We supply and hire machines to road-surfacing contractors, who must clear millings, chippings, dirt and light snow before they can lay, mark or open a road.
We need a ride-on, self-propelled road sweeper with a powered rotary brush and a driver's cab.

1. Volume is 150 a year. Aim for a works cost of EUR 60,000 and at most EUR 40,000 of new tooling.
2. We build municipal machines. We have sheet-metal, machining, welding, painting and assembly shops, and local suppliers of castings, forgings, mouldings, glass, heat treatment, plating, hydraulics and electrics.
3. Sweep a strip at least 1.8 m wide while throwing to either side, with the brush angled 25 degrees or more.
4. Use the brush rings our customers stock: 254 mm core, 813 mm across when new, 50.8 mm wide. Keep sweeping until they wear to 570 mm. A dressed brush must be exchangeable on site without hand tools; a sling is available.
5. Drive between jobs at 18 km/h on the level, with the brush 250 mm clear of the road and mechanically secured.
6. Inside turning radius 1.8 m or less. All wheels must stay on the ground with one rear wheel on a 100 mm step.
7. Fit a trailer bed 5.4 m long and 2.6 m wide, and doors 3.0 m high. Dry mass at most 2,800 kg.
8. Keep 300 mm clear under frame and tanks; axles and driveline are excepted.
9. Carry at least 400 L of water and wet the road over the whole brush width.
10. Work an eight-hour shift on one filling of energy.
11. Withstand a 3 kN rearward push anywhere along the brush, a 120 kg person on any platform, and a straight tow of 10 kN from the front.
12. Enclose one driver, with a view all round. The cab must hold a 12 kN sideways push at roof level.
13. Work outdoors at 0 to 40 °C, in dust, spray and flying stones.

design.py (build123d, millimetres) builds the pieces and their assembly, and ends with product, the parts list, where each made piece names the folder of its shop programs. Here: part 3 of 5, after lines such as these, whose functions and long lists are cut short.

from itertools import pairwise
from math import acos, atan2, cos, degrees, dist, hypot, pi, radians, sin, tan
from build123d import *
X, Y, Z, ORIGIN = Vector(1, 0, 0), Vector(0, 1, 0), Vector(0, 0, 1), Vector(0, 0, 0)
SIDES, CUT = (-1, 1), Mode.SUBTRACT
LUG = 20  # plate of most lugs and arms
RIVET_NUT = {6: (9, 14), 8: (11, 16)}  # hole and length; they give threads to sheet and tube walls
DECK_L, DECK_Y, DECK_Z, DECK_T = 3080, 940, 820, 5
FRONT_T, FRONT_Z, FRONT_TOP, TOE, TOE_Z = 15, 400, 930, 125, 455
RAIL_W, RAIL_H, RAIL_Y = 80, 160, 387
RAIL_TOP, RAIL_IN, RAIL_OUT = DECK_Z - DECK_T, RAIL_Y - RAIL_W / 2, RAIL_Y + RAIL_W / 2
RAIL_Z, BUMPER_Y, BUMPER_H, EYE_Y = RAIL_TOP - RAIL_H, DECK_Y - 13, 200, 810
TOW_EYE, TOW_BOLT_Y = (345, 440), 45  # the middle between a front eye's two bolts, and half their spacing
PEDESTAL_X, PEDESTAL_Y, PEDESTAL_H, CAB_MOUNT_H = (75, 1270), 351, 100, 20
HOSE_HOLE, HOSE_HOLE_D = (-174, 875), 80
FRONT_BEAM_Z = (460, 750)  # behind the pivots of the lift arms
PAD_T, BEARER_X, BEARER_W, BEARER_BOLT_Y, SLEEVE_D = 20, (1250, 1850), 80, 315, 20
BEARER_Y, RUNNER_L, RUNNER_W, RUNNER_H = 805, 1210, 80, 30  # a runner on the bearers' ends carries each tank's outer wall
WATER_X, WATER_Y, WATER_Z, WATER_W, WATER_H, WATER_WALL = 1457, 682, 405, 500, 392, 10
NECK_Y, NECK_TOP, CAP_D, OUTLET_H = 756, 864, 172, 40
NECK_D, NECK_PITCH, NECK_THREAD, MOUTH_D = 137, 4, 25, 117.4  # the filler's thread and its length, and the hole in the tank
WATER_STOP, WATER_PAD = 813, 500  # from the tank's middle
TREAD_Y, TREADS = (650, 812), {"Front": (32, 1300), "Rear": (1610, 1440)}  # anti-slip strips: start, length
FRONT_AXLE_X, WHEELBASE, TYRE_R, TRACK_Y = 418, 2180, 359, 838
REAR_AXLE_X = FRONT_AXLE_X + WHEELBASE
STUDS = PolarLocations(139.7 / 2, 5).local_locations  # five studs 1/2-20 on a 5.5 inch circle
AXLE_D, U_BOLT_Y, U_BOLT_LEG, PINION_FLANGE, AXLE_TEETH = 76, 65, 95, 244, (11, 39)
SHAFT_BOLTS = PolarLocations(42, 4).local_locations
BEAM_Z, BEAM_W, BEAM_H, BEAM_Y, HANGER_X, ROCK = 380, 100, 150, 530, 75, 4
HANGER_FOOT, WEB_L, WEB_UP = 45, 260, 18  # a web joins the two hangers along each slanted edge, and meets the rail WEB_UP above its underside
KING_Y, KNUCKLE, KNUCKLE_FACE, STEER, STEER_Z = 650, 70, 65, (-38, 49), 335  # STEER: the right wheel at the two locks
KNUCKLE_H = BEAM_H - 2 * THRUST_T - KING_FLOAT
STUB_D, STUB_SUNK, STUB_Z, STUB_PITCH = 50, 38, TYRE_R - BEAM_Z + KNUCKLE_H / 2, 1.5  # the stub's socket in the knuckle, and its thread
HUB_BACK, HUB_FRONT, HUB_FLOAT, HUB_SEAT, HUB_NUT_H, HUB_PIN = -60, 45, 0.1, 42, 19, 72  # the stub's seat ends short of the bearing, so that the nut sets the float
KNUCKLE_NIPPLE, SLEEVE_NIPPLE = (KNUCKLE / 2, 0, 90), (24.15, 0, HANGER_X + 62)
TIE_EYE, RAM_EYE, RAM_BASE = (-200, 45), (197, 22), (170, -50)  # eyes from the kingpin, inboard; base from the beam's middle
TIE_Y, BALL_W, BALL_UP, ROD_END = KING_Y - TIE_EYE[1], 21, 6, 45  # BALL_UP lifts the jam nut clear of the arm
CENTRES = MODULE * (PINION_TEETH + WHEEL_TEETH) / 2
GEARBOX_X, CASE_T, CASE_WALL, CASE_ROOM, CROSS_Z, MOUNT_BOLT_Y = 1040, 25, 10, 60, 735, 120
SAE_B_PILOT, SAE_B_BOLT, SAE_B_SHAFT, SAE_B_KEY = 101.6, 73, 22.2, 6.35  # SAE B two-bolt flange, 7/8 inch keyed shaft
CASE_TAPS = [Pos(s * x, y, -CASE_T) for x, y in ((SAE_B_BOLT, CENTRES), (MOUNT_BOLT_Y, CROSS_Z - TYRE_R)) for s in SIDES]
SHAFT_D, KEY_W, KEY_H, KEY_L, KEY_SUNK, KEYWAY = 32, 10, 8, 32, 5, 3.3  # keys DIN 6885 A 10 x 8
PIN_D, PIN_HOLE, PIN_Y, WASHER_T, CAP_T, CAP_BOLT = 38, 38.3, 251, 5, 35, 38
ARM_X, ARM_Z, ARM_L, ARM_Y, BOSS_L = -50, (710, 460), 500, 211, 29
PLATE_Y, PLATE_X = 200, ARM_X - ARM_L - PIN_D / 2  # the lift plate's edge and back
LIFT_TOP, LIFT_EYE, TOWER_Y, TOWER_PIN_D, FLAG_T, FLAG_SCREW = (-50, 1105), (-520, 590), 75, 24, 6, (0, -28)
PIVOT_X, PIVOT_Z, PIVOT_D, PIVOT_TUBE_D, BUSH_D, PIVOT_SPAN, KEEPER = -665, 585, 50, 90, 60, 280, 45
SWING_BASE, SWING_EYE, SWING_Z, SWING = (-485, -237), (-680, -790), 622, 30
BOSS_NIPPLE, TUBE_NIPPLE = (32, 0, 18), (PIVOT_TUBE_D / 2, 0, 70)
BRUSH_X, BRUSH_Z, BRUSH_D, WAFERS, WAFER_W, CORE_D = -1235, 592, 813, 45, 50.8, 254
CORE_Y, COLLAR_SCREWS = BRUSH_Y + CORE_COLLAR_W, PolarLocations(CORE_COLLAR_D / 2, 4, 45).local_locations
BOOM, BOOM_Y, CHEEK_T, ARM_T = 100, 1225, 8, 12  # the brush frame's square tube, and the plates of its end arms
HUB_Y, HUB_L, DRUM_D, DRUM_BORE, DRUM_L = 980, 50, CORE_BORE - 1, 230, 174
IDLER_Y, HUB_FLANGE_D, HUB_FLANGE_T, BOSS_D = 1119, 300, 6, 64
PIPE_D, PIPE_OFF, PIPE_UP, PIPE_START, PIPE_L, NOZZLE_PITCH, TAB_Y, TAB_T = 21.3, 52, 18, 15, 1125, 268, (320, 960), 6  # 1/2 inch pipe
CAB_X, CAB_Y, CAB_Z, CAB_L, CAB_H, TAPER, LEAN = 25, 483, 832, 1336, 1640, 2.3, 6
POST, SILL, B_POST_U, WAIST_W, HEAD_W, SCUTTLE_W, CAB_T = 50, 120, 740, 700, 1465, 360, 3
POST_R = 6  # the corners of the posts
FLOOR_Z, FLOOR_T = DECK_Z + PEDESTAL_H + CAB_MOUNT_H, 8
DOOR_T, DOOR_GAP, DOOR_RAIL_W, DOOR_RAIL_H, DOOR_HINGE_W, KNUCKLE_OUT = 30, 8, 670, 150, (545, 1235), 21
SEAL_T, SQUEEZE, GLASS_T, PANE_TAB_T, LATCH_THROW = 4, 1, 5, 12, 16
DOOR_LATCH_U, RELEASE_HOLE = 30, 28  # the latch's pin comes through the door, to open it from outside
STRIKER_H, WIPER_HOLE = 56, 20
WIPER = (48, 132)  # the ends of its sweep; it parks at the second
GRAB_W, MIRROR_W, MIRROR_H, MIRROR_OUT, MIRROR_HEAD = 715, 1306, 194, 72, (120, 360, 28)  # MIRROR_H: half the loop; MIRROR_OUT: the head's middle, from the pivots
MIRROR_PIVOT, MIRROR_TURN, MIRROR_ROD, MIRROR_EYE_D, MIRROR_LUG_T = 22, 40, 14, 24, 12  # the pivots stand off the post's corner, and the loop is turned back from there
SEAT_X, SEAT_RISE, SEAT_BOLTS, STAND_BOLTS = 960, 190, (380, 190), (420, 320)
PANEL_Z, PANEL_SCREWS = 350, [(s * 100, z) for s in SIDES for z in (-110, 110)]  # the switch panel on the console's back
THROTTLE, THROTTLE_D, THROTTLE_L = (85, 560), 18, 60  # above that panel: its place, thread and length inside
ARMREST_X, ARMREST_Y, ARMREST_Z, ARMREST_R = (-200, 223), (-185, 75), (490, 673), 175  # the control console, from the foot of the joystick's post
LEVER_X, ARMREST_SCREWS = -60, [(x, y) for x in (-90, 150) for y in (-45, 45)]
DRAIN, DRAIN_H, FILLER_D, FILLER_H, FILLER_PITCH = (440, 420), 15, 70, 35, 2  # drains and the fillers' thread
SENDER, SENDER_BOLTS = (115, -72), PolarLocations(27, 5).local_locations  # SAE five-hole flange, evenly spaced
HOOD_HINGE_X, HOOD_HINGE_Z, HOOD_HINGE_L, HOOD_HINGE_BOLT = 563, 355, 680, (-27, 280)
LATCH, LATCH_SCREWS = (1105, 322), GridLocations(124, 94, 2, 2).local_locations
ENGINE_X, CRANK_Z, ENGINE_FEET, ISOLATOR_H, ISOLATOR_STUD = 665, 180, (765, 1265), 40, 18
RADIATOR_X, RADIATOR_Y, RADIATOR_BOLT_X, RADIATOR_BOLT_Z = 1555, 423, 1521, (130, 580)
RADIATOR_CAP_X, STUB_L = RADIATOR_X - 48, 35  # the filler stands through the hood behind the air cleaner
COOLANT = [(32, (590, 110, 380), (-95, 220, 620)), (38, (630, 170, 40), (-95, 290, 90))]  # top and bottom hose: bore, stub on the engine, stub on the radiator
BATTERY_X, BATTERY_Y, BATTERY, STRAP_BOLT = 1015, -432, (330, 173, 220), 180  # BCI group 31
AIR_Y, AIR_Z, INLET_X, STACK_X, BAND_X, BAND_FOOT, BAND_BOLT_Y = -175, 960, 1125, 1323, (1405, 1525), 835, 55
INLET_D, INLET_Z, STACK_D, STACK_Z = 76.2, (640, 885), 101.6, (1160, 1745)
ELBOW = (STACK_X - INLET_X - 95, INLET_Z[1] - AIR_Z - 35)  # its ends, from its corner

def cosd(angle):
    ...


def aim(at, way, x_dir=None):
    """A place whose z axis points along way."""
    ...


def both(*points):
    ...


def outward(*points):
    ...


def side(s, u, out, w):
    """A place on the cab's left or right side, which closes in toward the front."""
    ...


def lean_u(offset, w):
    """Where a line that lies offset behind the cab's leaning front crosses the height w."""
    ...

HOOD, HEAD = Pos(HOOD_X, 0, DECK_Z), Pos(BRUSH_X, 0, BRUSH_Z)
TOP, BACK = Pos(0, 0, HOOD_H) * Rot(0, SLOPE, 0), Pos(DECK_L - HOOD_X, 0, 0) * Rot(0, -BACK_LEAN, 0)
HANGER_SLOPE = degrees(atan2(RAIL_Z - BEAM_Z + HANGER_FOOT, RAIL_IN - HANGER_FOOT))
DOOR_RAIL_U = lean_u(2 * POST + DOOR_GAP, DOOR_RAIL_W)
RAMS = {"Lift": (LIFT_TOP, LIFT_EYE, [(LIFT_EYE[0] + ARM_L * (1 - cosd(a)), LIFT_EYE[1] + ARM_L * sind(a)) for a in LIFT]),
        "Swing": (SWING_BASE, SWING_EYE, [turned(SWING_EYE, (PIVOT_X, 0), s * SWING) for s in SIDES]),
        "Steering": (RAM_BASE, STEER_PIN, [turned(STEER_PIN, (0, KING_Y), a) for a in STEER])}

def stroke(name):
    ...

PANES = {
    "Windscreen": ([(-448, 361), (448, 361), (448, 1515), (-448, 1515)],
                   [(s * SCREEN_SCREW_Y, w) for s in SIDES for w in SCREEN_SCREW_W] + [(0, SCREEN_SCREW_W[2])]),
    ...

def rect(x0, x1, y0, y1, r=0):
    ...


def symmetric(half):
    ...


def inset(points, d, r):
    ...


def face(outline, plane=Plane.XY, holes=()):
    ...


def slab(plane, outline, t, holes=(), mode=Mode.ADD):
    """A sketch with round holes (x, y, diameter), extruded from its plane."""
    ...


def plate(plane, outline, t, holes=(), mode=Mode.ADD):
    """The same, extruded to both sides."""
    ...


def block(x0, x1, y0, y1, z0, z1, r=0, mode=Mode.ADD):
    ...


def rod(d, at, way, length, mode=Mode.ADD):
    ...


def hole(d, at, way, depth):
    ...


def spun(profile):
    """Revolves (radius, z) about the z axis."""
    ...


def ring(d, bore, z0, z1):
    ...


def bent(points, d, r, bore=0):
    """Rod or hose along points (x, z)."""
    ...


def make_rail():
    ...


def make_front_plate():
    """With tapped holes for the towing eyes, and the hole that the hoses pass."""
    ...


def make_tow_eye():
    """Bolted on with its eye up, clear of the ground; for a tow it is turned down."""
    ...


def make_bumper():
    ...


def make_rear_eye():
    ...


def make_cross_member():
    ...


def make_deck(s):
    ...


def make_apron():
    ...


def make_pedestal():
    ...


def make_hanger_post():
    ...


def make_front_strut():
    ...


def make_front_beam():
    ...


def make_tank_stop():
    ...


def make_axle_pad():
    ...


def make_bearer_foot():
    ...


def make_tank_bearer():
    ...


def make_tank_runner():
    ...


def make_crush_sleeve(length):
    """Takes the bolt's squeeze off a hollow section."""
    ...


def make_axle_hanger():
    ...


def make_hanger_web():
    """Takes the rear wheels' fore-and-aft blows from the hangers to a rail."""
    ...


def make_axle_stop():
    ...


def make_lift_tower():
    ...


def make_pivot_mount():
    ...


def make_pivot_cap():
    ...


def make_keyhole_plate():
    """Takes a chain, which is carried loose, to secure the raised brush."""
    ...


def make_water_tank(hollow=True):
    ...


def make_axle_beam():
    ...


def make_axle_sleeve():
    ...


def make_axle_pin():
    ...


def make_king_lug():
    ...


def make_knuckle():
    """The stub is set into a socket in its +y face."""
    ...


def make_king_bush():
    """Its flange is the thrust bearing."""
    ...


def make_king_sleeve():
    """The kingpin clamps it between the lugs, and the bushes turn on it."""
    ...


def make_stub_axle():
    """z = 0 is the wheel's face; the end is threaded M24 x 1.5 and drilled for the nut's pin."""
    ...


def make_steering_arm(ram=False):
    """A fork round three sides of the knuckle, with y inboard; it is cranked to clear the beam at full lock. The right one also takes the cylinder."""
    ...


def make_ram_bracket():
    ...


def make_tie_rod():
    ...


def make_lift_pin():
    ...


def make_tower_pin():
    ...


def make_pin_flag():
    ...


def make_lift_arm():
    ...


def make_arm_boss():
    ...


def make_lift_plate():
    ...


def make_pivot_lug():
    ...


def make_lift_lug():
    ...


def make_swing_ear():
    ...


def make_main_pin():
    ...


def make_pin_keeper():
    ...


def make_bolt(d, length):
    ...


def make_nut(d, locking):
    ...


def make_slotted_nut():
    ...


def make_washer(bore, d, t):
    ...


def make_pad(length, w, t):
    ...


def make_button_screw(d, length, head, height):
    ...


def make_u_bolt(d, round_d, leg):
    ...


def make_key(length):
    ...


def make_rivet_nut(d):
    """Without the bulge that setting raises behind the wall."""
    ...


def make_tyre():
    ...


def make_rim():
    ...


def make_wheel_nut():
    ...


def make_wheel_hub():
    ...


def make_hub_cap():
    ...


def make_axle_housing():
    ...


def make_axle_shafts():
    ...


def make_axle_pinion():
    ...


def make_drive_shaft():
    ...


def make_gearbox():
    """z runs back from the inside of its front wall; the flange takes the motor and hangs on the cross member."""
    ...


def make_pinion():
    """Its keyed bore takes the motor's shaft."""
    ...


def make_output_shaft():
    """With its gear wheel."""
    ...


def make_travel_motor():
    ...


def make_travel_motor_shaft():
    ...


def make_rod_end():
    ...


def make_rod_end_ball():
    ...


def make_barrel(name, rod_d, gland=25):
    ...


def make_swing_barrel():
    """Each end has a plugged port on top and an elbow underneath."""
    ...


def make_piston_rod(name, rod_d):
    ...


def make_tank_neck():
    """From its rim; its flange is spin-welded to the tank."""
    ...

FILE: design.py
def make_water_cap():
    """Screws down onto the neck's rim; the skirt has four ribs for the hand, and the dome a vent."""
    with BuildPart() as part:
        r, skirt = NECK_D / 2, CAP_D / 2
        spun([(r, -NECK_THREAD), (r + 4, -NECK_THREAD), (r + 4, 0), (skirt - 3, 0), (skirt - 3, -35), (skirt, -35), (skirt, 4, 3),
              (69, 4), (69, 14, 4), (0, 20), (0, 16), (60, 11), (60, 0), (r, 0)])
        with PolarLocations(skirt + 1, 4), Locations((0, 0, -17)):
            Box(6, 10, 36)
        hole(5, ORIGIN, Z, 20)
    return part.part


def make_outlet():
    """Its barb springs out behind the tank's wall."""
    with BuildPart() as part:
        spun([(5, -WATER_WALL - 6), (9.5, -WATER_WALL - 6), (12, -WATER_WALL), (11, -WATER_WALL), (11, 0), (17, 0), (17, 8), (7, 8), (7, 35), (5, 35)])
    return part.part


def make_spray_tee():
    with BuildPart() as part:
        rod(29, -Y * 32, Y, 64)
        for s in SIDES:
            rod(33, Y * s * 26, s * Y, 6)
            hole(PIPE_D, Y * s * PIPE_START, s * Y, 20)
        rod(29, ORIGIN, Z, 40)
        rod(24, Z * 40, Z, 75)
        for z in (55, 100):
            rod(29, Z * z, Z, 10)
        hole(15, -Y * 32, Y, 64)
        hole(12, ORIGIN, Z, 115)
    return part.part


def make_pipe_cap():
    with BuildPart() as part:
        spun([(PIPE_D / 2, -16), (15, -16), (15, 8, 4), (0, 8), (0, 2), (PIPE_D / 2, 2)])
    return part.part


def make_nozzle():
    """A saddle round the pipe, with cap and fan tip on +x."""
    with BuildPart() as part:
        rod(32, -Z * 12, Z, 24)
        rod(14, ORIGIN, X, 38)
        rod(30, X * 38, X, 24)
        rod(16, X * 62, X, 10)
        hole(PIPE_D, -Z * 12, Z, 24)
        hole(7, ORIGIN, X, 66)
        hole(2.4, ORIGIN, X, 72)
    return part.part


def make_tread(length):
    with BuildPart() as part:
        block(0, length, -48, 48, 0, 1)
    return part.part


# Bought: cab fittings
def make_pane(name):
    with BuildPart() as part:
        outline, screws = PANES[name]
        release = [(DOOR_RAIL_U + DOOR_LATCH_U + LATCH_THROW / 2, DOOR_RAIL_W, RELEASE_HOLE)]
        plate(Plane.XZ, inset(outline, 4, 26), GLASS_T, [(u, w, 12 if u else WIPER_HOLE) for u, w in screws] + release * (name == "Door glass"))
    return part.part


def make_seal(name):
    with BuildPart() as part:
        outline, t = PANES[name][0], GLASS_T + 2 * (SEAL_T + SQUEEZE)
        plate(Plane.XZ, inset(outline, 0, 30), t)
        plate(Plane.XZ, inset(outline, 4, 26), GLASS_T, mode=CUT)
        plate(Plane.XZ, inset(outline, 13, 17), t, mode=CUT)
    return part.part

def make_door_hinge_pin():
    with BuildPart() as part:
        for s in SIDES:
            rod(16, Z * s * 20.2, s * Z, 20)
            block(0, KNUCKLE_OUT + 28, 0.5, DOOR_GAP / 2, s * 20.2, s * 40.2)
        block(9, KNUCKLE_OUT + 28, 0.5, DOOR_GAP / 2, -40.2, 40.2)
        rod(8, -Z * 30, Z, 60)
    return part.part


def make_door_hinge_leaf():
    with BuildPart() as part:
        ring(16, 8.1, -20, 20)
        block(5, KNUCKLE_OUT + 22, -DOOR_GAP / 2, -0.5, -20, 20)
    return part.part


def make_door_latch():
    """On the inside of the door: z inward, the bolt shoots toward -x."""
    with BuildPart() as part:
        block(-20, 20, -48, 48, 0, 4, 4)
        block(-64, 30, -22, 22, 0, 46, 4)
        block(-65, 6 + LATCH_THROW, -10.1, 10.1, 20.4, 40.6, mode=CUT)
        block(-35, LATCH_THROW - 25, -5.1, 5.1, 40, 46, mode=CUT)
        block(-5.1, LATCH_THROW + 5.1, -5.1, 5.1, 0, 21, mode=CUT)
        for s in SIDES:
            hole(6.6, Y * s * 38, Z, 4)
    return part.part


def make_door_latch_bolt():
    with BuildPart() as part:
        plate(Plane.XZ, [(-80, 20.5), (6, 20.5), (6, 40.5), (-69, 40.5), (-80, 22)], 20)
        block(-35, -25, -5, 5, 40, 70)
        rod(10, Z * 21, -Z, 80)
    return part.part


def make_door_striker():
    """On the post's rear face, y inward: the bolt rides up its ramp and drops behind it."""
    with BuildPart() as part:
        plate(Plane.XY, [(0, DOOR_T + 1), (5, DOOR_T + 1), (16, POST - 1), (16, POST), (0, POST)], STRIKER_H)
    return part.part


def make_door_strip():
    """Seals round the inside of the door, and ends at the striker."""
    with BuildPart() as part:
        opening = [(lean_u(POST, SILL), SILL), (B_POST_U, SILL), (B_POST_U, HEAD_W), (lean_u(POST, HEAD_W), HEAD_W)]
        plate(Plane.XZ, opening, 14)
        plate(Plane.XZ, inset(opening, 20, 0), 14, mode=CUT)
        plate(Plane.XZ, rect(-POST, POST, DOOR_RAIL_W - STRIKER_H / 2 - 2, DOOR_RAIL_W + STRIKER_H / 2 + 2), 14, mode=CUT)
    return part.part


def make_grommet(d, t):
    with BuildPart() as part:
        r = d / 2
        spun([(r - 3, -5), (r + 1.5, -2), (r + 1.5, 0), (r, 0), (r, t), (r + 6, t), (r + 6, t + 3), (r - 3, t + 3)])
    return part.part


def make_mirror_head():
    """The glass lies behind a rim on +x."""
    with BuildPart() as part:
        (w, h, t), seat = MIRROR_HEAD, MIRROR_H - MIRROR_ROD / 2
        outline = rect(-w / 2, w / 2, -h / 2, h / 2, 25)
        plate(Plane.YZ, outline, t)
        fillet(part.faces().sort_by(Axis.X)[0].edges(), 6)
        plate(Plane.YZ.offset(t / 2), inset([p[:2] for p in outline], 5, 20), 4, mode=CUT)
        for s in SIDES:
            rod(MIRROR_ROD, Z * s * h / 2, s * Z, seat - h / 2)
            hole(6, Z * s * seat, -s * Z, 20)
    return part.part

def make_wiper_motor():
    with BuildPart() as part:
        block(-72, 72, -18, 18, -5, 0, 5)
        block(-45, 45, -30, 45, -70, 0, 15)
        rod(11.5, ORIGIN, Z, POST + 11)
        hole(8.1, -Z * 30.2, Z, POST + 45)
        revolve(face(rect(0, 21, -30.2, -19.8), Plane.XZ).rotate(Axis.Z, WIPER[0]), Axis.Z, WIPER[1] - WIPER[0], mode=CUT)
        with Locations(*[Rot(0, 0, angle) for angle in WIPER]), Locations((10.2, 0, -25)):
            Box(20.4, 6, 10.4, mode=CUT)
        for s in SIDES:
            hole(6.6, X * s * 60, -Z, 5)
    return part.part


def make_wiper_shaft():
    with BuildPart() as part:
        rod(8, -Z * 30, Z, POST + 62)
        block(0, 20, -3, 3, -30, -20)
    return part.part


def make_wiper_arm():
    """Its blade lies on the glass at z = 0."""
    with BuildPart() as part:
        ring(24, 7.96, 8, 23)
        block(8, 420, -5, 5, 14, 20)
        block(400, 420, -12, 5, 8, 20)
        block(190, 600, -16, -8, 0, 10)
    return part.part


def make_marker_lamp():
    with BuildPart() as part:
        spun([(0, -15), (3, -15), (3, 0), (42, 0), (42, 18, 8), (14, 22), (14, 26), (0, 26)])
    return part.part


def make_gauge():
    with BuildPart() as part:
        spun([(0, -35), (26, -35), (26, 0), (30, 0), (30, 5), (25, 5), (25, 3), (0, 3)])
    return part.part


def make_switch_panel():
    """z toward the driver, y up; the fuses sit under the lid."""
    with BuildPart() as part:
        block(-115, 115, -150, 150, 0, 3, 12)
        block(-65, 65, -110, 110, -60, 0, 5)
        block(-60, 60, -105, -20, 3, 18, 5)
        rod(28, (0, 85, 3), Z, 14)
        with Locations((0, 25, 8)), GridLocations(32, 0, 4, 1):
            Box(22, 40, 10)
        for x, y in PANEL_SCREWS:
            hole(6.6, (x, y, 0), Z, 3)
    return part.part


def make_throttle():
    """z toward the driver; the knob stays where it is set."""
    with BuildPart() as part:
        r = THROTTLE_D / 2
        spun([(0, -THROTTLE_L), (6, -THROTTLE_L), (6, -20), (r, -20), (r, 0), (15, 0), (15, 15), (5, 15), (5, 40), (22, 40, 5), (22, 60, 5), (0, 60)])
    return part.part


def make_steering_unit():
    with BuildPart() as part:
        block(-35, 35, -62, 62, 0, 6, 10)
        spun([(0, -150), (29, -150), (29, 30), (20, 40), (20, 100), (0, 100)])
        hole(20.1, Z * 100, -Z, 60)
        hole(30, Z * 40, Z, 11)
        for s in SIDES:
            hole(6.6, Y * s * 50, Z, 6)
    return part.part


def make_steering_wheel():
    with BuildPart() as part:
        spun([(0, 40.5), (14, 40.5), (14, 50.5), (10, 50.5), (10, 101), (30, 101), (38, 140, 8), (0, 145)])
        spun(rect(143, 167, 133, 159, 10))
        for p in PolarLocations(20, 3, 60).local_locations:
            plate(Plane(p * Rot(90, 0, 0)), [(0, 118), (132, 141), (132, 151), (0, 132)], 24)
    return part.part


def make_seat():
    with BuildPart() as part:
        block(-215, 215, -115, 115, 0, 6, 10)
        block(-165, 165, -150, 150, 6, 200, 20)
        plate(Plane.XZ, [(-210, 195, 20), (190, 195), (190, 270), (-210, 305, 45)], 500)
        plate(Plane.XZ, [(110, 235), (240, 215, 20), (335, 605, 25), (275, 625, 25), (215, 395, 200)], 490)
        for x, z in ((-120, 297), (-40, 290), (40, 283), (179, 340), (235, 472)):  # the cover's seams
            hole(10, (x, -250, z), Y, 500)
        for p in GridLocations(*SEAT_BOLTS, 2, 2).local_locations:
            hole(9, p.position, Z, 6)
    return part.part


def make_joystick():
    with BuildPart() as part:
        top = ARMREST_Z[1] - CAB_T
        block(-70, 70, -45, 45, 0, 6, 10)
        block(-35, 35, -35, 35, 6, top - 100, 8)
        block(-110, 170, -60, 60, top - 100, top, 12)
        rod(14, (LEVER_X, 0, top), Z, 60)
        rod(40, (LEVER_X, 0, top + 60), Z, 90)
        for s in SIDES:
            hole(9, X * s * 55, Z, 6)
        for x, y in ARMREST_SCREWS:
            hole(6, (x, y, top), -Z, 15)
    return part.part


def make_brake_pedal():
    with BuildPart() as part:
        block(-70, 70, -40, 40, 0, 6, 10)
        block(-35, 35, -30, 30, 6, 70, 8)
        plate(Plane.XZ, [(35, 60), (-90, 200), (-100, 190), (20, 55)], 80)
        for s in SIDES:
            hole(9, X * s * 55, Z, 6)
    return part.part


def make_parking_lever():
    with BuildPart() as part:
        block(-70, 70, -30, 30, 0, 6, 10)
        block(-35, 35, -18, 18, 6, 150, 5)
        rod(28, Z * 130, Z - X * 0.3, 260)
        for s in SIDES:
            hole(9, X * s * 55, Z, 6)
    return part.part


# Bought: engine bay
def make_engine():
    """From the flywheel housing's face on the crankshaft's axis, with fan and muffler."""
    with BuildPart() as part:
        foot, inlet = LUG + ISOLATOR_H - CRANK_Z, Vector(INLET_X - ENGINE_X, AIR_Y, INLET_Z[0] - CRANK_Z)
        rod(400, ORIGIN, X, 80)
        block(80, 660, -170, 170, -120, 300, 20)
        block(110, 640, -110, 110, 300, 420, 30)
        block(160, 620, -130, 130, -240, -120, 30)
        rod(90, (660, 0, 175), X, 70)
        rod(508, (730, 0, 175), X, 40)
        rod(165, (180, 300, 260), X, 400)
        rod(64, (380, 100, 280), Y, 200)
        rod(64, (250, 290, 260), -Z, 620)
        rod(INLET_D, inlet, -Z, 180)
        hole(INLET_D - 6, inlet, -Z, 80)
        for x in ENGINE_FEET:
            block(x - ENGINE_X - 35, x - ENGINE_X + 35, -RAIL_OUT, RAIL_OUT, foot, foot + 25, 10)
            for s in SIDES:
                hole(13.5, (x - ENGINE_X, s * RAIL_Y, foot), Z, 25)
        for d, at, _ in COOLANT:
            rod(d, at, Y, STUB_L)
            hole(d - 6, at, Y, STUB_L)
        for s in SIDES:
            hole(12, Y * s * SAE_B_BOLT, X, 30)
    return part.part


def make_pumps():
    with BuildPart() as part:
        block(-60, 60, -92, 92, 0, 16, 45)
        block(-90, 90, -55, 55, 16, 270, 20)
        block(-60, 60, -50, 50, 270, 420, 20)
        rod(30, (90, 0, 200), X, 20)
        block(110, 116, -60, 12, 190, 210)  # the swash plate's lever
        for s in SIDES:
            hole(13.5, Y * s * SAE_B_BOLT, Z, 16)
    return part.part


def make_radiator():
    with BuildPart() as part:
        block(-95, 0, -340, 340, 30, 660, 10)
        block(-4, 0, -RADIATOR_Y - 20, RADIATOR_Y + 20, 90, 620)
        rod(40, (RADIATOR_CAP_X - RADIATOR_X, 0, 660), Z, 95)
        rod(60, (RADIATOR_CAP_X - RADIATOR_X, 0, 755), Z, 20)
        for d, _, at in COOLANT:
            rod(d, at, -X, STUB_L)
            hole(d - 6, at, -X, STUB_L)
        for s in SIDES:
            for z in RADIATOR_BOLT_Z:
                hole(9, (0, s * RADIATOR_Y, z), -X, 4)
    return part.part


def make_battery():
    with BuildPart() as part:
        l, w, h = BATTERY
        block(-l / 2, l / 2, -w / 2, w / 2, 0, h, 8)
        for s in SIDES:
            rod(18, (s * 110, 55, h), Z, 20)
    return part.part


def make_main_fuse():
    with BuildPart() as part:
        block(-16, 50, -16, 16, 0, 16, 5)
        hole(17.96, ORIGIN, Z, 16)
    return part.part


def make_isolator():
    with BuildPart() as part:
        rod(70, ORIGIN, Z, ISOLATOR_H)
        rod(12, ORIGIN, -Z, ISOLATOR_STUD)
        hole(12, Z * ISOLATOR_H, -Z, 18)
    return part.part


def make_hood_hinge_pin():
    with BuildPart() as part:
        half = HOOD_HINGE_L / 2
        for s in SIDES:
            rod(12, Z * s * half, -s * Z, 40)
            block(-7, 0, -5, -3, s * (half - 40), s * half)
        block(-42, -7, -5, -3, -half, half)
        rod(6, -Z * half, Z, HOOD_HINGE_L)
        for s in SIDES:
            hole(6.6, (HOOD_HINGE_BOLT[0], -5, s * HOOD_HINGE_BOLT[1]), Y, 2)
    return part.part


def make_hood_hinge_leaf():
    with BuildPart() as part:
        half = HOOD_HINGE_L / 2 - 40.3
        ring(12, 6.1, -half, half)
        block(0, 40, -7, -5, -half, half)
    return part.part


def make_paddle_latch():
    """z outward; the bolt shoots toward +x."""
    with BuildPart() as part:
        block(-88, 76, -57, 57, 0, 2, 8)
        block(-55, 55, -40, 40, -26, 0, 4)
        block(-50, 50, -35, 35, -4, 2, 4, CUT)
        block(-50, 50, -35, 35, -22, -4, 4, CUT)
        block(50, 56, -10.1, 10.1, -21.6, -5.4, mode=CUT)
        block(-50, 15 - LATCH_THROW, -35, 35, -22, -14)
        rod(20, (-72, 0, 2), Z, 4)
        for p in LATCH_SCREWS:
            hole(4.5, p.position, Z, 2)
    return part.part


def make_paddle_latch_bolt():
    with BuildPart() as part:
        plate(Plane.XZ, [(30, -21.5), (66, -21.5), (75, -6.5), (75, -5.5), (30, -5.5)], 20)
        block(15, 50, -30, 30, -21.9, -2)
    return part.part


def make_filler_cap():
    """From the neck's rim."""
    with BuildPart() as part:
        spun([(FILLER_D / 2, -14), (40, -14), (40, 6, 3), (0, 6), (0, 0), (FILLER_D / 2, 0)])
        block(-34, 34, -5, 5, 6, 22, 4)
    return part.part


def make_sender():
    with BuildPart() as part:
        spun([(0, -380), (8, -380), (8, -20), (18, -20), (18, 0), (35, 0), (35, 4), (6, 4), (6, 14), (0, 14)])
        for p in SENDER_BOLTS:
            hole(5.5, p.position, Z, 4)
    return part.part


def make_tail_lamp():
    """About its bolt, on the hood's back: x rearward."""
    with BuildPart() as part:
        block(0, 4, -20, 20, -15, 40)
        slab(Plane.YZ, rect(-90, 90, 32, 147, 15), 28)
        loft([face(rect(-75, 75, 45, 134), Plane.YZ), face(rect(-50, 50, 62, 117), Plane.YZ.offset(-38))])
        hole(9, ORIGIN, X, 4)
    return part.part


def make_side_lamp():
    with BuildPart() as part:
        rod(10, ORIGIN, -Z, 16)
        rod(34, ORIGIN, Z, 8)
        rod(20, ORIGIN, Z, 35)
        with BuildPart() as body:
            rod(130, (-25, 0, 90), X, 50)
            fillet(body.edges().filter_by(GeomType.CIRCLE), 14)
            rod(45, (-29, 0, 90), X, 4)
    return part.part


def make_air_cleaner():
    """From the stack's axis, with two bands and the dust valve."""
    with BuildPart() as part:
        foot = BAND_FOOT - AIR_Z
        rod(205, -X * 60, X, 415)
        rod(STACK_D, ORIGIN, Z, STACK_Z[0] - AIR_Z)
        rod(INLET_D, -X * 60, -X, 70)
        rod(12, (-75, 0, 30), Z, 25)
        rod(60, (322, 0, -90), -Z, 60)
        plate(Plane.YZ.offset(322), symmetric([(6, -195), (26, -150)]), 24)
        for x in BAND_X:
            rod(210, X * (x - STACK_X - 12), X, 24)
            block(x - STACK_X - 12, x - STACK_X + 12, -40, 40, foot, -90)
            block(x - STACK_X - 12, x - STACK_X + 12, -70, 70, foot, foot + 4)
            block(x - STACK_X - 12, x - STACK_X + 12, -125, -100, -14, 14)
            for s in SIDES:
                hole(9, (x - STACK_X, s * BAND_BOLT_Y, foot), Z, 4)
        hole(195, -X * 55, X, 405)
        hole(STACK_D - 6, ORIGIN, Z, STACK_Z[0] - AIR_Z)
        hole(INLET_D - 6, ORIGIN, -X, 130)
    return part.part


def make_elbow():
    with BuildPart() as part:
        bent([(0, ELBOW[1]), (0, 0), (ELBOW[0], 0)], 90, 65, INLET_D - 1.5)
    return part.part


def make_hose_clip():
    with BuildPart() as part:
        ring(92, 89, 0, 14)
    return part.part


def make_coupling(d, half):
    with BuildPart() as part:
        ring(d + 5, d - 0.04, -half, half)
    return part.part


def make_rain_cap():
    with BuildPart() as part:
        spun([(STACK_D / 2 - 0.02, -40), (55, -40), (55, 30), (73, 30), (73, -15), (76, -15), (76, 90, 55), (0, 90), (0, 87), (73, 87, 52), (73, 33), (48, 33), (48, 0), (STACK_D / 2 - 0.02, 0)])
        with PolarLocations(52, 6), Locations((0, 0, 15)):
            Box(14, 30, 22, mode=CUT)
    return part.part


# The parts list: copies() notes what each piece is made of, and where its copies stand
pieces, placed, COARSE = {}, {}, {6: 1, 8: 1.25, 12: 1.75, 16: 2, 24: 3}
PAINT, BLACK, ZINC, RUBBER = "white paint", "dark grey paint", "zinc steel", "black rubber"
S235, S355 = ({"material": grade, "finish": PAINT} for grade in ("mild steel S235", "structural steel S355"))
PLATED, SHAFT = {"material": "mild steel S235", "finish": ZINC}, {"material": "steel C45", "finish": "blackened steel"}
BRIGHT, CASE_STEEL = {**S355, "finish": ZINC}, {"material": "case-hardening steel 16MnCr5", "finish": "steel"}
BRONZE = {"material": "phosphor bronze", "finish": "bronze"}


def bought(name, finish, material, kg, *threads):
    """Threads are (male, diameter, pitch, from, to)."""
    return {"bought": name, "finish": finish, "material": material, "grams": 1000 * kg,
            "threads": [dict(zip(("male", "d", "pitch", "from", "to"), t)) for t in threads]}


def tapped(d, pitch, places, depth):
    return [(False, d, pitch, p.position, (p * Pos(0, 0, depth)).position) for p in places]


def copies(name, piece, stuff, places):
    pieces[name] = stuff if "bought" in stuff else {"folder": name.lower().replace(" ", "_"), **stuff}
    placed[name] = places
    return [place * piece for place in places]


def bolts(name, d, length, places):
    """Those without a locking nut go in with thread-locker."""
    return copies(name, make_bolt(d, length), {"bought": f"ISO4017 M{d}x{length}"}, places)


def pivot_bolts(name, d, length, places):
    """With a plain shank where the eye turns."""
    thread = 2 * d + (6 if length <= 125 else 12 if length <= 200 else 25)
    stuff = bought(f"hexagon bolt M{d}x{length} 8.8 to ISO 4014", ZINC, "steel", round(6.2e-6 * d * d * (length + 2 * d), 2), (True, d, COARSE[d], Z * (thread - length), -Z * length))
    return copies(name, make_bolt(d, length), stuff, places)


def rivet_nuts(name, d, grip, places):
    """Under screws that clamp a thickness of grip."""
    length = RIVET_NUT[d][1]
    stuff = bought(f"knurled flush rivet nut M{d}", ZINC, "steel", d ** 3 / 8e4, (False, d, COARSE[d], Z * (1.25 * d - length), -Z * length))
    return copies(name, make_rivet_nut(d), stuff, up(-grip, places))


def keys(name, shaft, z, d, length):
    return copies(name, make_key(length), bought(f"key DIN 6885 A 10x8x{length}", "steel", "steel C45", length / 1600), on(shaft, Pos(d / 2 - KEY_SUNK, 0, z)))


def nuts(name, d, places, locking=True):
    return copies(name, make_nut(d, locking), {"bought": f"{'ISO10511' if locking else 'ISO4032'} M{d}"}, places)


def on(name, *offsets):
    """Places given from each copy of another piece."""
    return [place * offset for place in placed[name] for offset in offsets or [Pos()]]


def up(z, places=(Pos(),)):
    return [place * Pos(0, 0, z) for place in places]


def behind(bolt, grip):
    return on(bolt, Pos(0, 0, -grip) * Rot(180, 0, 0))


def ram_places(name, frame):
    """Barrel and rod, in the frame whose x-y plane they work in."""
    base, eye, _ = RAMS[name]
    turn = Rot(0, 0, degrees(atan2(eye[1] - base[1], eye[0] - base[0])))
    return [frame * Pos(*p, 0) * turn for p in (base, eye)]


def facing(s, u, out, w):
    return side(s, u, out, w) * aim(ORIGIN, s * Y, -s * X)


def sides(u, w, turn=Pos(), depth=POST):
    return [side(s, u, -depth / 2, w) * turn for s in SIDES]


def door(u, w, turn=Pos()):
    return sides(u, w, turn, DOOR_T)[:1]


def post_corner(s, w):
    sunk = POST_R * (1 - cosd(45))
    return side(s, 0, 0, 0) * Rot(0, -LEAN, 0) * Pos(sunk, -s * sunk, w) * Rot(0, 0, 180 - 45 * s)


def pane_screws(name, count, s=-1):
    return [place * aim((u, s * GLASS_T / 2, w), s * Y) for place in placed[name] for u, w in PANES[name][1][:count]]


def of(*names):
    """Copies by name: all of a piece, or those of its numbers, as in ("Tyre", 1, 3)."""
    items = [(n, *range(1, len(placed[n]) + 1)) if isinstance(n, str) else n for n in names]
    return [f"{name}-{k}" for name, *numbers in items for k in numbers]


def share(k, count, *names):
    """The k-th of count equal shares of each piece's copies."""
    return [c for n in names for i, c in enumerate(of(n)) if i * count // len(placed[n]) == k]


def join(kind, host, *names):
    """Joins the copies of each piece to those of the host, share by share."""
    hosts = of(*host) if isinstance(host, list) else of(host)
    return [[a[i * len(a) // n], hosts[i * len(hosts) // n], kind] for a in map(of, names) for n in [max(len(a), len(hosts))] for i in range(n)]


def put(way, travel, *names):
    """Steps of assembly; way is a direction, OUT or SIDEWAYS from the machine, or OWN along each copy's z axis."""
    steps = {}
    for name in names:
        for copy in of(name):
            piece, number = copy.rsplit("-", 1)
            direction = way(placed[piece][int(number) - 1]) if callable(way) else way
            steps.setdefault((name, tuple(round(v, 5) for v in direction)), []).append(copy)
    return [{"put": group, "from": direction, "travel": travel} for (_, direction), group in steps.items()]


def each(*names):
    """The copies one by one."""
    return [(name, k + 1) for name in names for k in range(len(placed[name]))]


def carry(moves, *names):
    """Steps whose way in turns corners."""
    return [{"put": of(name), "path": moves} for name in names]


def unit(way, travel, *names):
    """The parts of one bought unit, in one step."""
    return [{"put": of(*names), "from": way, "travel": travel}]


def group(name, steps, way, travel, *further):
    moves = {"path": [way * travel, *further]} if further else {"from": way, "travel": travel}
    return [{"group": name, "steps": steps}, {"put": ["@" + name], **moves}]


def joint(name, parent, moves, place, axis=None, kind="hinge", **more):
    return {"name": name, "type": kind, "on": parent, "moves": moves, "at": place.position, "axis": axis or Plane(place).z_dir, **more}


def loop(a, b, place):
    return {"between": [a, b], "at": place.position, "axis": Plane(place).z_dir}


def OWN(place):
    return Plane(place).z_dir


def OUT(place):
    return Y if place.position.Y > 0 else -Y


def SIDEWAYS(place):
    return OWN(facing(OUT(place).Y, 0, 0, 0))


def port(name, at, way, number=1):
    """Where a hose or lead leaves a copy, and which way."""
    place = placed[name][number - 1] * aim(at, way)
    return next((body for body, members in bodies.items() if f"{name}-{number}" in members), "chassis"), place.position, OWN(place)


def via(body, *points):
    return [(body, Vector(p)) for p in points]


def hose(d, start, end, *between):
    """A hose or lead from port to port."""
    points = [start, *between, end]
    middle = [[*here, (after[1] - before[1]).normalized()] for before, here, after in zip(points, between, points[2:])]
    return {"d": d, "finish": RUBBER, "through": [list(start), *middle, [*end[:2], -end[2]]]}

if __name__ == "__main__":
    ACROSS, UPRIGHT, CROSSWISE, LEANING = Rot(0, 0, 90), Rot(0, -90, 0), aim(ORIGIN, X, Y), Rot(0, -90 - LEAN, 0)
    HANDED, FLIPPED = [Rot(0, 0, 180), Pos()], [Pos(), Rot(180, 0, 0)]
    GEARBOX, FRONT_AXLE, REAR_AXLE = aim((GEARBOX_X, 0, TYRE_R), X, Y), Pos(FRONT_AXLE_X, 0, TYRE_R), Pos(REAR_AXLE_X, 0, STEER_Z)
    PIVOT, FLOOR, BRUSH = Pos(PIVOT_X, 0, PIVOT_Z), Pos(0, 0, FLOOR_Z + FLOOR_T), HEAD * aim(ORIGIN, Y, X)
    WHEELS = outward((FRONT_AXLE_X, TRACK_Y, TYRE_R)) + outward((REAR_AXLE_X, TRACK_Y, TYRE_R))
    HUBS, TANK_TOP = [aim((BRUSH_X, s * y, BRUSH_Z), s * Y, X) for s, y in zip(SIDES, (HUB_Y, IDLER_Y))], HOOD * TOP
    CORE_ENDS, MIRRORS = outward((BRUSH_X, CORE_Y, BRUSH_Z)), [post_corner(s, MIRROR_W) * Pos(MIRROR_PIVOT, 0, 0) for s in SIDES]
    LIFT_PINS = [(x, PIN_Y, z) for x in (ARM_X, ARM_X - ARM_L) for z in ARM_Z]

    CROSS_X, TIE_X, TIE_Z, GLASS_OUT = GEARBOX_X - CASE_T - RAIL_W / 2, REAR_AXLE_X + TIE_EYE[0], STEER_Z + BALL_UP + (LUG + BALL_W) / 2, SEAL_T + GLASS_T / 2
    LIFT_RAM, SWING_RAM = ram_places("Lift", Location(Plane.XZ)), ram_places("Swing", Pos(0, 0, SWING_Z))
    STEERING_RAM, LIFT_RAM = ram_places("Steering", REAR_AXLE), [p * Rot(180, 0, 0) for p in LIFT_RAM]
    STUD_THREADS = [(True, 12.7, 1.27, p.position, p.position + Z * 32) for p in STUDS]
    AXLE = "drive axle 3.55:1 with differential and drum brakes"
    REDUCER = "single-stage reduction gearbox 4.53:1 in a cast case, SAE B input, keyed output 32"
    WHEEL, BALL_JOINT = "wheel 15x6 with tyre ST225/75 R15", "steel rod end M16 male, ISO 12240-4 series K"
    TRAVEL_MOTOR, BRUSH_MOTOR = "two-speed piston motor 46 cm3, SAE B long shaft, 12 V shift valve", "gerotor motor 300 cm3, SAE A, splined"
    FLANGE_BEARING, STEERING = "flange bearing UCF208-24", "orbital steering unit with column and wheel"
    DOOR_HINGE, DOOR_LATCH, HOOD_HINGE, HOOD_LATCH = "weld-on hinge 80", "slam latch with spring", "leaf hinge 680", "paddle latch with spring"
    WIPER_MOTOR = "wiper motor 12 V 30 W"
    CYLINDER = {n: f"hydraulic cylinder, bore 50.8, stroke {stroke(n):.0f}" + ", with breather" * (n == "Lift") for n in RAMS}
    CAB_MOUNT = "centre-bonded mount 80x20 with crush tube"
    GREASED = [("Knuckle", KNUCKLE_NIPPLE), ("Axle sleeve", SLEEVE_NIPPLE), ("Pivot tube", TUBE_NIPPLE), ("Arm boss", BOSS_NIPPLE)]
    GLAZING = {n: f"{n.lower()}, toughened 5 mm, with edge seal" for n in PANES}

    assembly = Compound(children=[
        *copies("Rail", make_rail(), S355, both((FRONT_T, RAIL_Y, RAIL_Z + RAIL_H / 2))),  # Rail
        *copies("Front plate", make_front_plate(), S355, [Pos(0, 0, FRONT_Z)]),  # Front plate
        *copies("Tow eye", make_tow_eye(), S355, both((-FRONT_T, *TOW_EYE))),  # Tow eye
        *bolts("Tow bolt", 12, 25, on("Tow eye", *[aim((0, s * TOW_BOLT_Y, 0), -X) for s in SIDES])),  # Tow bolt
        *copies("Bumper", make_bumper(), S355, [Pos(DECK_L - RAIL_W / 2, -BUMPER_Y, RAIL_TOP - BUMPER_H / 2) * ACROSS]),  # Bumper
        *copies("Rear eye", make_rear_eye(), S355, both((DECK_L - RAIL_W / 2, EYE_Y, RAIL_TOP - BUMPER_H))),  # Rear eye
        *copies("Cross member", make_cross_member(), S355, [Pos(CROSS_X, -RAIL_IN, CROSS_Z) * ACROSS]),  # Cross member
        *copies("Left deck", make_deck(-1), S235, up(DECK_Z)),  # Left deck
        *copies("Right deck", make_deck(1), S235, up(DECK_Z)),  # Right deck
        *copies("Apron", make_apron(), S235, both((0, (RAIL_OUT + DECK_Y - DECK_T) / 2, TOE_Z))),  # Apron
        *copies("Pedestal", make_pedestal(), S355, [p * ACROSS * Pos(PEDESTAL_Y - RAIL_OUT, 0, 0) for p in both(*[(x, PEDESTAL_Y, DECK_Z + PEDESTAL_H / 2) for x in PEDESTAL_X])]),  # Pedestal
        *copies("Hanger post", make_hanger_post(), S355, [p * UPRIGHT for p in both(*[(x, RAIL_Y, WATER_Z + PAD_T) for x in (FRONT_AXLE_X, *BEARER_X)])]),  # Hanger post
        *copies("Front strut", make_front_strut(), S355, [p * UPRIGHT for p in both((FRONT_T + RAIL_W / 2, RAIL_Y, FRONT_Z + 10))]),  # Front strut
        *copies("Front beam", make_front_beam(), S355, [Pos(FRONT_T + RAIL_W / 2, -RAIL_IN, z) * ACROSS for z in FRONT_BEAM_Z]),  # Front beam
        *copies("Front grommet", make_grommet(HOSE_HOLE_D, FRONT_T), bought("grommet 80x15", RUBBER, "rubber EPDM", 0.03), [aim((FRONT_T, *HOSE_HOLE), -X)]),  # Front grommet
        *copies("Tank stop", make_tank_stop(), S235, both(*[(WATER_X + s * WATER_STOP, WATER_Y, RAIL_TOP) for s in SIDES])),  # Tank stop
        *copies("Axle pad", make_axle_pad(), S355, both((FRONT_AXLE_X, RAIL_Y, WATER_Z))),  # Axle pad
        *copies("Bearer foot", make_bearer_foot(), S355, [Pos(x, s * RAIL_Y, WATER_Z) * turn for s, turn in zip(SIDES, HANDED) for x in BEARER_X]),  # Bearer foot
        *copies("Axle hanger", make_axle_hanger(), S355, [Pos(REAR_AXLE_X + s * (HANGER_X + FRONT_T / 2), 0, BEAM_Z) for s in SIDES]),  # Axle hanger
        *copies("Hanger web", make_hanger_web(), S355, [p * turn * Rot(HANGER_SLOPE, 0, 0) for p, turn in zip(both((REAR_AXLE_X, RAIL_IN, RAIL_Z + WEB_UP)), HANDED)]),  # Hanger web
        *copies("Axle stop", make_axle_stop(), S355, [p * Rot(0, 90, 0) for p in both((REAR_AXLE_X, RAIL_Y, RAIL_Z))]),  # Axle stop
        *copies("Lift tower", make_lift_tower(), S355, both((LIFT_TOP[0], TOWER_Y, LIFT_TOP[1]))),  # Lift tower
        *copies("Pivot mount", make_pivot_mount(), S355, both(*[(ARM_X, PLATE_Y - LUG / 2, z) for z in ARM_Z])),  # Pivot mount
        *copies("Keyhole plate", make_keyhole_plate(), S355, [Pos(0, 222, 860)]),  # Keyhole plate
        *copies("Front tread", make_tread(TREADS["Front"][1]), bought("anti-slip tape 96 x 1300", "grey plastic", "PVC", 0.1), [Pos(TREADS["Front"][0], -y, DECK_Z) for y in TREAD_Y]),  # Front tread
        *copies("Rear tread", make_tread(TREADS["Rear"][1]), bought("anti-slip tape 96 x 1440", "grey plastic", "PVC", 0.1), [Pos(TREADS["Rear"][0], -y, DECK_Z) for y in TREAD_Y]),  # Rear tread
        *copies("Water tank", make_water_tank(), {"material": "HDPE", "finish": "white plastic"}, [p * turn for p, turn in zip(both((WATER_X, WATER_Y, WATER_Z)), HANDED)]),  # Water tank
        *copies("Tank neck", make_tank_neck(), bought("spin-weld filler neck, thread 137x4", "white plastic", "HDPE", 0.3, (True, NECK_D, NECK_PITCH, ORIGIN, -Z * (NECK_THREAD + 8))), both((WATER_X, NECK_Y, NECK_TOP))),  # Tank neck
        *copies("Water cap", make_water_cap(), bought("vented screw cap 137x4 with gasket", "light grey plastic", "PP", 0.2, (False, NECK_D, NECK_PITCH, -Z * NECK_THREAD, ORIGIN)), on("Tank neck")),  # Water cap
        *copies("Tank outlet", make_outlet(), bought("push-in port with barb 1/2", RUBBER, "rubber EPDM", 0.02), on("Water tank", aim((0, -WATER_W / 2, OUTLET_H), -Y))),  # Tank outlet
        *copies("Tank bearer", make_tank_bearer(), S355, [Pos(x, -BEARER_Y, WATER_Z - POST / 2) * ACROSS for x in BEARER_X]),  # Tank bearer
        *copies("Tank runner", make_tank_runner(), S355, both((WATER_X - RUNNER_L / 2, BEARER_Y + RUNNER_W / 2, WATER_Z - RUNNER_H / 2))),  # Tank runner
        *copies("Tank pad", make_pad(100, 300, -20), bought("self-adhesive rubber pad 100x300x20", RUBBER, "rubber EPDM", 0.3), both(*[(WATER_X + s * WATER_PAD, WATER_Y, RAIL_TOP) for s in SIDES])),  # Tank pad
        *bolts("Bearer bolt", 12, 90, both(*[(x, BEARER_BOLT_Y, WATER_Z + PAD_T) for x in BEARER_X])),  # Bearer bolt
        *copies("Bearer sleeve", make_crush_sleeve(POST), S235, up(-PAD_T, on("Bearer bolt"))),  # Bearer sleeve
        *nuts("Bearer nut", 12, behind("Bearer bolt", PAD_T + POST)),  # Bearer nut

        *copies("Axle housing", make_axle_housing(), bought(AXLE, BLACK, "steel", 70), [FRONT_AXLE]),  # Axle housing
        *copies("Axle shafts", make_axle_shafts(), bought(AXLE, BLACK, "steel", 35, *[(*t[:3], *[(w * Pos(p)).position for p in t[3:]]) for w in outward((0, TRACK_Y, 0)) for t in STUD_THREADS]), [FRONT_AXLE]),  # Axle shafts
        *copies("Axle pinion", make_axle_pinion(), bought(AXLE, BLACK, "steel", 2.2, *tapped(10, 1.5, up(PINION_FLANGE, SHAFT_BOLTS), -12)), [FRONT_AXLE * aim(ORIGIN, X, Z)]),  # Axle pinion
        *copies("Axle U bolt", make_u_bolt(16, AXLE_D, U_BOLT_LEG), bought("U-bolt M16 for 76 tube", ZINC, "steel", 0.5, *[(True, 16, 2, (s * 46, 0, U_BOLT_LEG - 40), (s * 46, 0, U_BOLT_LEG)) for s in SIDES]), both(*[(FRONT_AXLE_X, RAIL_Y + s * U_BOLT_Y, TYRE_R) for s in SIDES])),  # Axle U bolt
        *nuts("Axle nut", 16, on("Axle U bolt", *[Pos(s * (AXLE_D / 2 + 8), 0, WATER_Z + PAD_T - TYRE_R) for s in SIDES])),  # Axle nut
        *copies("Gearbox", make_gearbox(), bought(REDUCER, BLACK, "cast iron", 30, *tapped(12, 1.75, CASE_TAPS, CASE_T - 2)), [GEARBOX]),  # Gearbox
        *copies("Output shaft", make_output_shaft(), bought(REDUCER, "steel", "steel", 14), [GEARBOX * ACROSS]),  # Output shaft
        *copies("Pinion", make_pinion(), bought(REDUCER, "steel", "steel", 1.1), on("Output shaft", Pos(CENTRES, 0, 0))),  # Pinion
        *bolts("Gearbox bolt", 12, 100, [aim((CROSS_X - RAIL_W / 2, s * MOUNT_BOLT_Y, CROSS_Z), -X) for s in SIDES]),  # Gearbox bolt
        *copies("Cross sleeve", make_crush_sleeve(RAIL_W), S235, on("Gearbox bolt")),  # Cross sleeve
        *copies("Travel motor", make_travel_motor(), bought(TRAVEL_MOTOR, BLACK, "cast iron", 14), [GEARBOX * Pos(0, CENTRES, -CASE_T)]),  # Travel motor
        *copies("Travel motor shaft", make_travel_motor_shaft(), bought(TRAVEL_MOTOR, "steel", "steel", 0.5), on("Travel motor", ACROSS)),  # Travel motor shaft
        *bolts("Travel motor bolt", 12, 35, on("Travel motor", *[aim((s * SAE_B_BOLT, 0, -16), -Z) for s in SIDES])),  # Travel motor bolt
        *copies("Drive shaft", make_drive_shaft(), bought("drive shaft with two universal joints", BLACK, "steel", 6), on("Axle pinion", Pos(0, 0, PINION_FLANGE))),  # Drive shaft
        *bolts("Flange bolt", 10, 20, on("Drive shaft", *up(10, SHAFT_BOLTS))),  # Flange bolt

        *copies("Axle beam", make_axle_beam(), S355, [Pos(REAR_AXLE_X, -BEAM_Y, BEAM_Z) * ACROSS]),  # Axle beam
        *copies("Axle sleeve", make_axle_sleeve(), S355, [aim((REAR_AXLE_X - HANGER_X + 1, 0, BEAM_Z), X, -Z)]),  # Axle sleeve
        *copies("Axle pin", make_axle_pin(), SHAFT, [aim((REAR_AXLE_X - HANGER_X - FRONT_T, 0, BEAM_Z), X)]),  # Axle pin
        *copies("King lug", make_king_lug(), S355, [Pos(REAR_AXLE_X, s * KING_Y, BEAM_Z + z) * turn for s, turn in zip(SIDES, HANDED) for z in (-BEAM_H / 2 - LUG, BEAM_H / 2)]),  # King lug
        *copies("Ram bracket", make_ram_bracket(), S355, [REAR_AXLE]),  # Ram bracket
        *copies("Knuckle", make_knuckle(), S355, [p * turn for p, turn in zip(both((REAR_AXLE_X, KING_Y, BEAM_Z - KNUCKLE_H / 2)), HANDED)]),  # Knuckle
        *copies("King bush", make_king_bush(), BRONZE, on("Knuckle", Pos(0, 0, KNUCKLE_H), FLIPPED[1])),  # King bush
        *copies("King sleeve", make_king_sleeve(), CASE_STEEL, both((REAR_AXLE_X, KING_Y, BEAM_Z - BEAM_H / 2))),  # King sleeve
        *copies("Stub axle", make_stub_axle(), S355, WHEELS[2:]),  # Stub axle
        *copies("Steering arm", make_steering_arm(), S355, [REAR_AXLE * Pos(0, -KING_Y, 0)]),  # Steering arm
        *copies("Ram arm", make_steering_arm(ram=True), S355, [REAR_AXLE * Pos(0, KING_Y, 0) * FLIPPED[1]]),  # Ram arm
        *pivot_bolts("Kingpin", 24, 220, both((REAR_AXLE_X, KING_Y, BEAM_Z + BEAM_H / 2 + LUG))),  # Kingpin
        *nuts("Kingpin nut", 24, behind("Kingpin", BEAM_H + 2 * LUG)),  # Kingpin nut
        *copies("Tie rod", make_tie_rod(), S355, [aim((TIE_X, ROD_END - TIE_Y, TIE_Z), Y)]),  # Tie rod
        *copies("Rod end", make_rod_end(), bought(BALL_JOINT, ZINC, "steel", 0.17, (True, 16, 2, X * 24, X * 66)), [Pos(TIE_X, s * TIE_Y, TIE_Z) * Rot(0, 0, -90 * s) for s in SIDES]),  # Rod end
        *copies("Rod end ball", make_rod_end_ball(), bought(BALL_JOINT, "steel", "steel", 0.05), on("Rod end")),  # Rod end ball
        *nuts("Jam nut", 16, outward((TIE_X, TIE_Y - ROD_END, TIE_Z)), locking=False),  # Jam nut
        *pivot_bolts("Tie bolt", 16, 70, on("Rod end", Pos(0, 0, BALL_W / 2))),  # Tie bolt
        *copies("Tie spacer", make_washer(16.2, 24, BALL_UP), bought("rod end spacer 16x24x6", ZINC, "steel", 0.012), behind("Tie bolt", BALL_W)),  # Tie spacer
        *nuts("Tie nut", 16, behind("Tie bolt", BALL_W + BALL_UP + LUG)),  # Tie nut
        *copies("Wheel hub", make_wheel_hub(), bought("idler hub with taper roller bearings and grease seal", BLACK, "cast iron", 6, *STUD_THREADS), WHEELS[2:]),  # Wheel hub
        *copies("Hub washer", make_washer(25, 44, 4), {"bought": "ISO7089 M24"}, up(HUB_FRONT + HUB_FLOAT / 2, WHEELS[2:])),  # Hub washer
        *copies("Hub nut", make_slotted_nut(), bought("slotted nut DIN 935 M24x1.5", ZINC, "steel", 0.12, (False, 24, STUB_PITCH, ORIGIN, Z * HUB_NUT_H)), up(4, on("Hub washer"))),  # Hub nut
        *copies("Hub cap", make_hub_cap(), bought("grease cap 62", ZINC, "steel", 0.1), WHEELS[2:]),  # Hub cap
        *copies("Rim", make_rim(), bought(WHEEL, PAINT, "steel", 9), WHEELS),  # Rim
        *copies("Tyre", make_tyre(), bought(WHEEL, "#4a4a4a plastic", "rubber", 12), WHEELS),  # Tyre
        *copies("Wheel nut", make_wheel_nut(), bought("wheel nut 1/2-20", ZINC, "steel", 0.03, (False, 12.7, 1.27, ORIGIN, Z * 18)), on("Rim", *up(6, STUDS))),  # Wheel nut

        *copies("Lift pin", make_lift_pin(), S355, [aim((x, 0, z), Y) for x, _, z in LIFT_PINS]),  # Lift pin
        *copies("Pivot cap", make_pivot_cap(), S355, on("Pivot mount")),  # Pivot cap
        *bolts("Cap bolt", 10, 60, on("Pivot cap", *[aim((-CAP_T, 0, s * CAP_BOLT), -X) for s in SIDES])),  # Cap bolt
        *copies("Lift arm", make_lift_arm(), S355, both(*[(ARM_X - ARM_L / 2, ARM_Y, z) for z in ARM_Z])),  # Lift arm
        *copies("Arm boss", make_arm_boss(), S355, [aim((x, s * (ARM_Y + LUG / 2), z), s * Y, -Z) for s in SIDES for z in ARM_Z for x in (ARM_X, ARM_X - ARM_L)]),  # Arm boss
        *copies("Lift plate", make_lift_plate(), S355, [Pos(PLATE_X, 0, PIVOT_Z)]),  # Lift plate
        *copies("Pivot lug", make_pivot_lug(), S355, [PIVOT * Pos(0, 0, s * (PIVOT_SPAN + LUG) / 2) for s in SIDES]),  # Pivot lug
        *copies("Lift lug", make_lift_lug(), S355, [Pos(LIFT_EYE[0], 0, LIFT_EYE[1])]),  # Lift lug
        *copies("Swing ear", make_swing_ear(), S355, [Pos(*SWING_BASE, SWING_Z)]),  # Swing ear
        *copies("Main pin", make_main_pin(), BRIGHT, up(PIVOT_SPAN / 2 + LUG, [PIVOT])),  # Main pin
        *copies("Pin keeper", make_pin_keeper(), BRIGHT, on("Main pin")),  # Pin keeper
        *bolts("Keeper bolt", 10, 25, on("Main pin", Pos(-KEEPER, 0, CHEEK_T))),  # Keeper bolt
        *copies("Lift barrel", make_barrel("Lift", 28, 60), bought(CYLINDER["Lift"], PAINT, "steel", 5.2), LIFT_RAM[:1]),  # Lift barrel

        *copies("Lift rod", make_piston_rod("Lift", 28), bought(CYLINDER["Lift"], "chrome", "steel", 3), LIFT_RAM[1:]),  # Lift rod
        *copies("Swing barrel", make_swing_barrel(), bought(CYLINDER["Swing"], PAINT, "steel", 5), SWING_RAM[:1]),  # Swing barrel
        *copies("Swing rod", make_piston_rod("Swing", 25), bought(CYLINDER["Swing"], "chrome", "steel", 2.4), SWING_RAM[1:]),  # Swing rod
        *copies("Steering barrel", make_barrel("Steering", 25), bought(CYLINDER["Steering"], BLACK, "steel", 3.1), [STEERING_RAM[0] * FLIPPED[1]]),  # Steering barrel
        *copies("Steering rod", make_piston_rod("Steering", 25), bought(CYLINDER["Steering"], "chrome", "steel", 2.5), STEERING_RAM[1:]),  # Steering rod
        *copies("Tower pin", make_tower_pin(), BRIGHT, outward((LIFT_TOP[0], TOWER_Y + LUG / 2, LIFT_TOP[1]))[:1]),  # Tower pin
        *copies("Pin flag", make_pin_flag(), BRIGHT, on("Tower pin")),  # Pin flag
        *copies("Flag screw", make_button_screw(8, 20, 14, 4.4), {"bought": "ISO7380 M8x20"}, on("Pin flag", Pos(*FLAG_SCREW, FLAG_T))),  # Flag screw
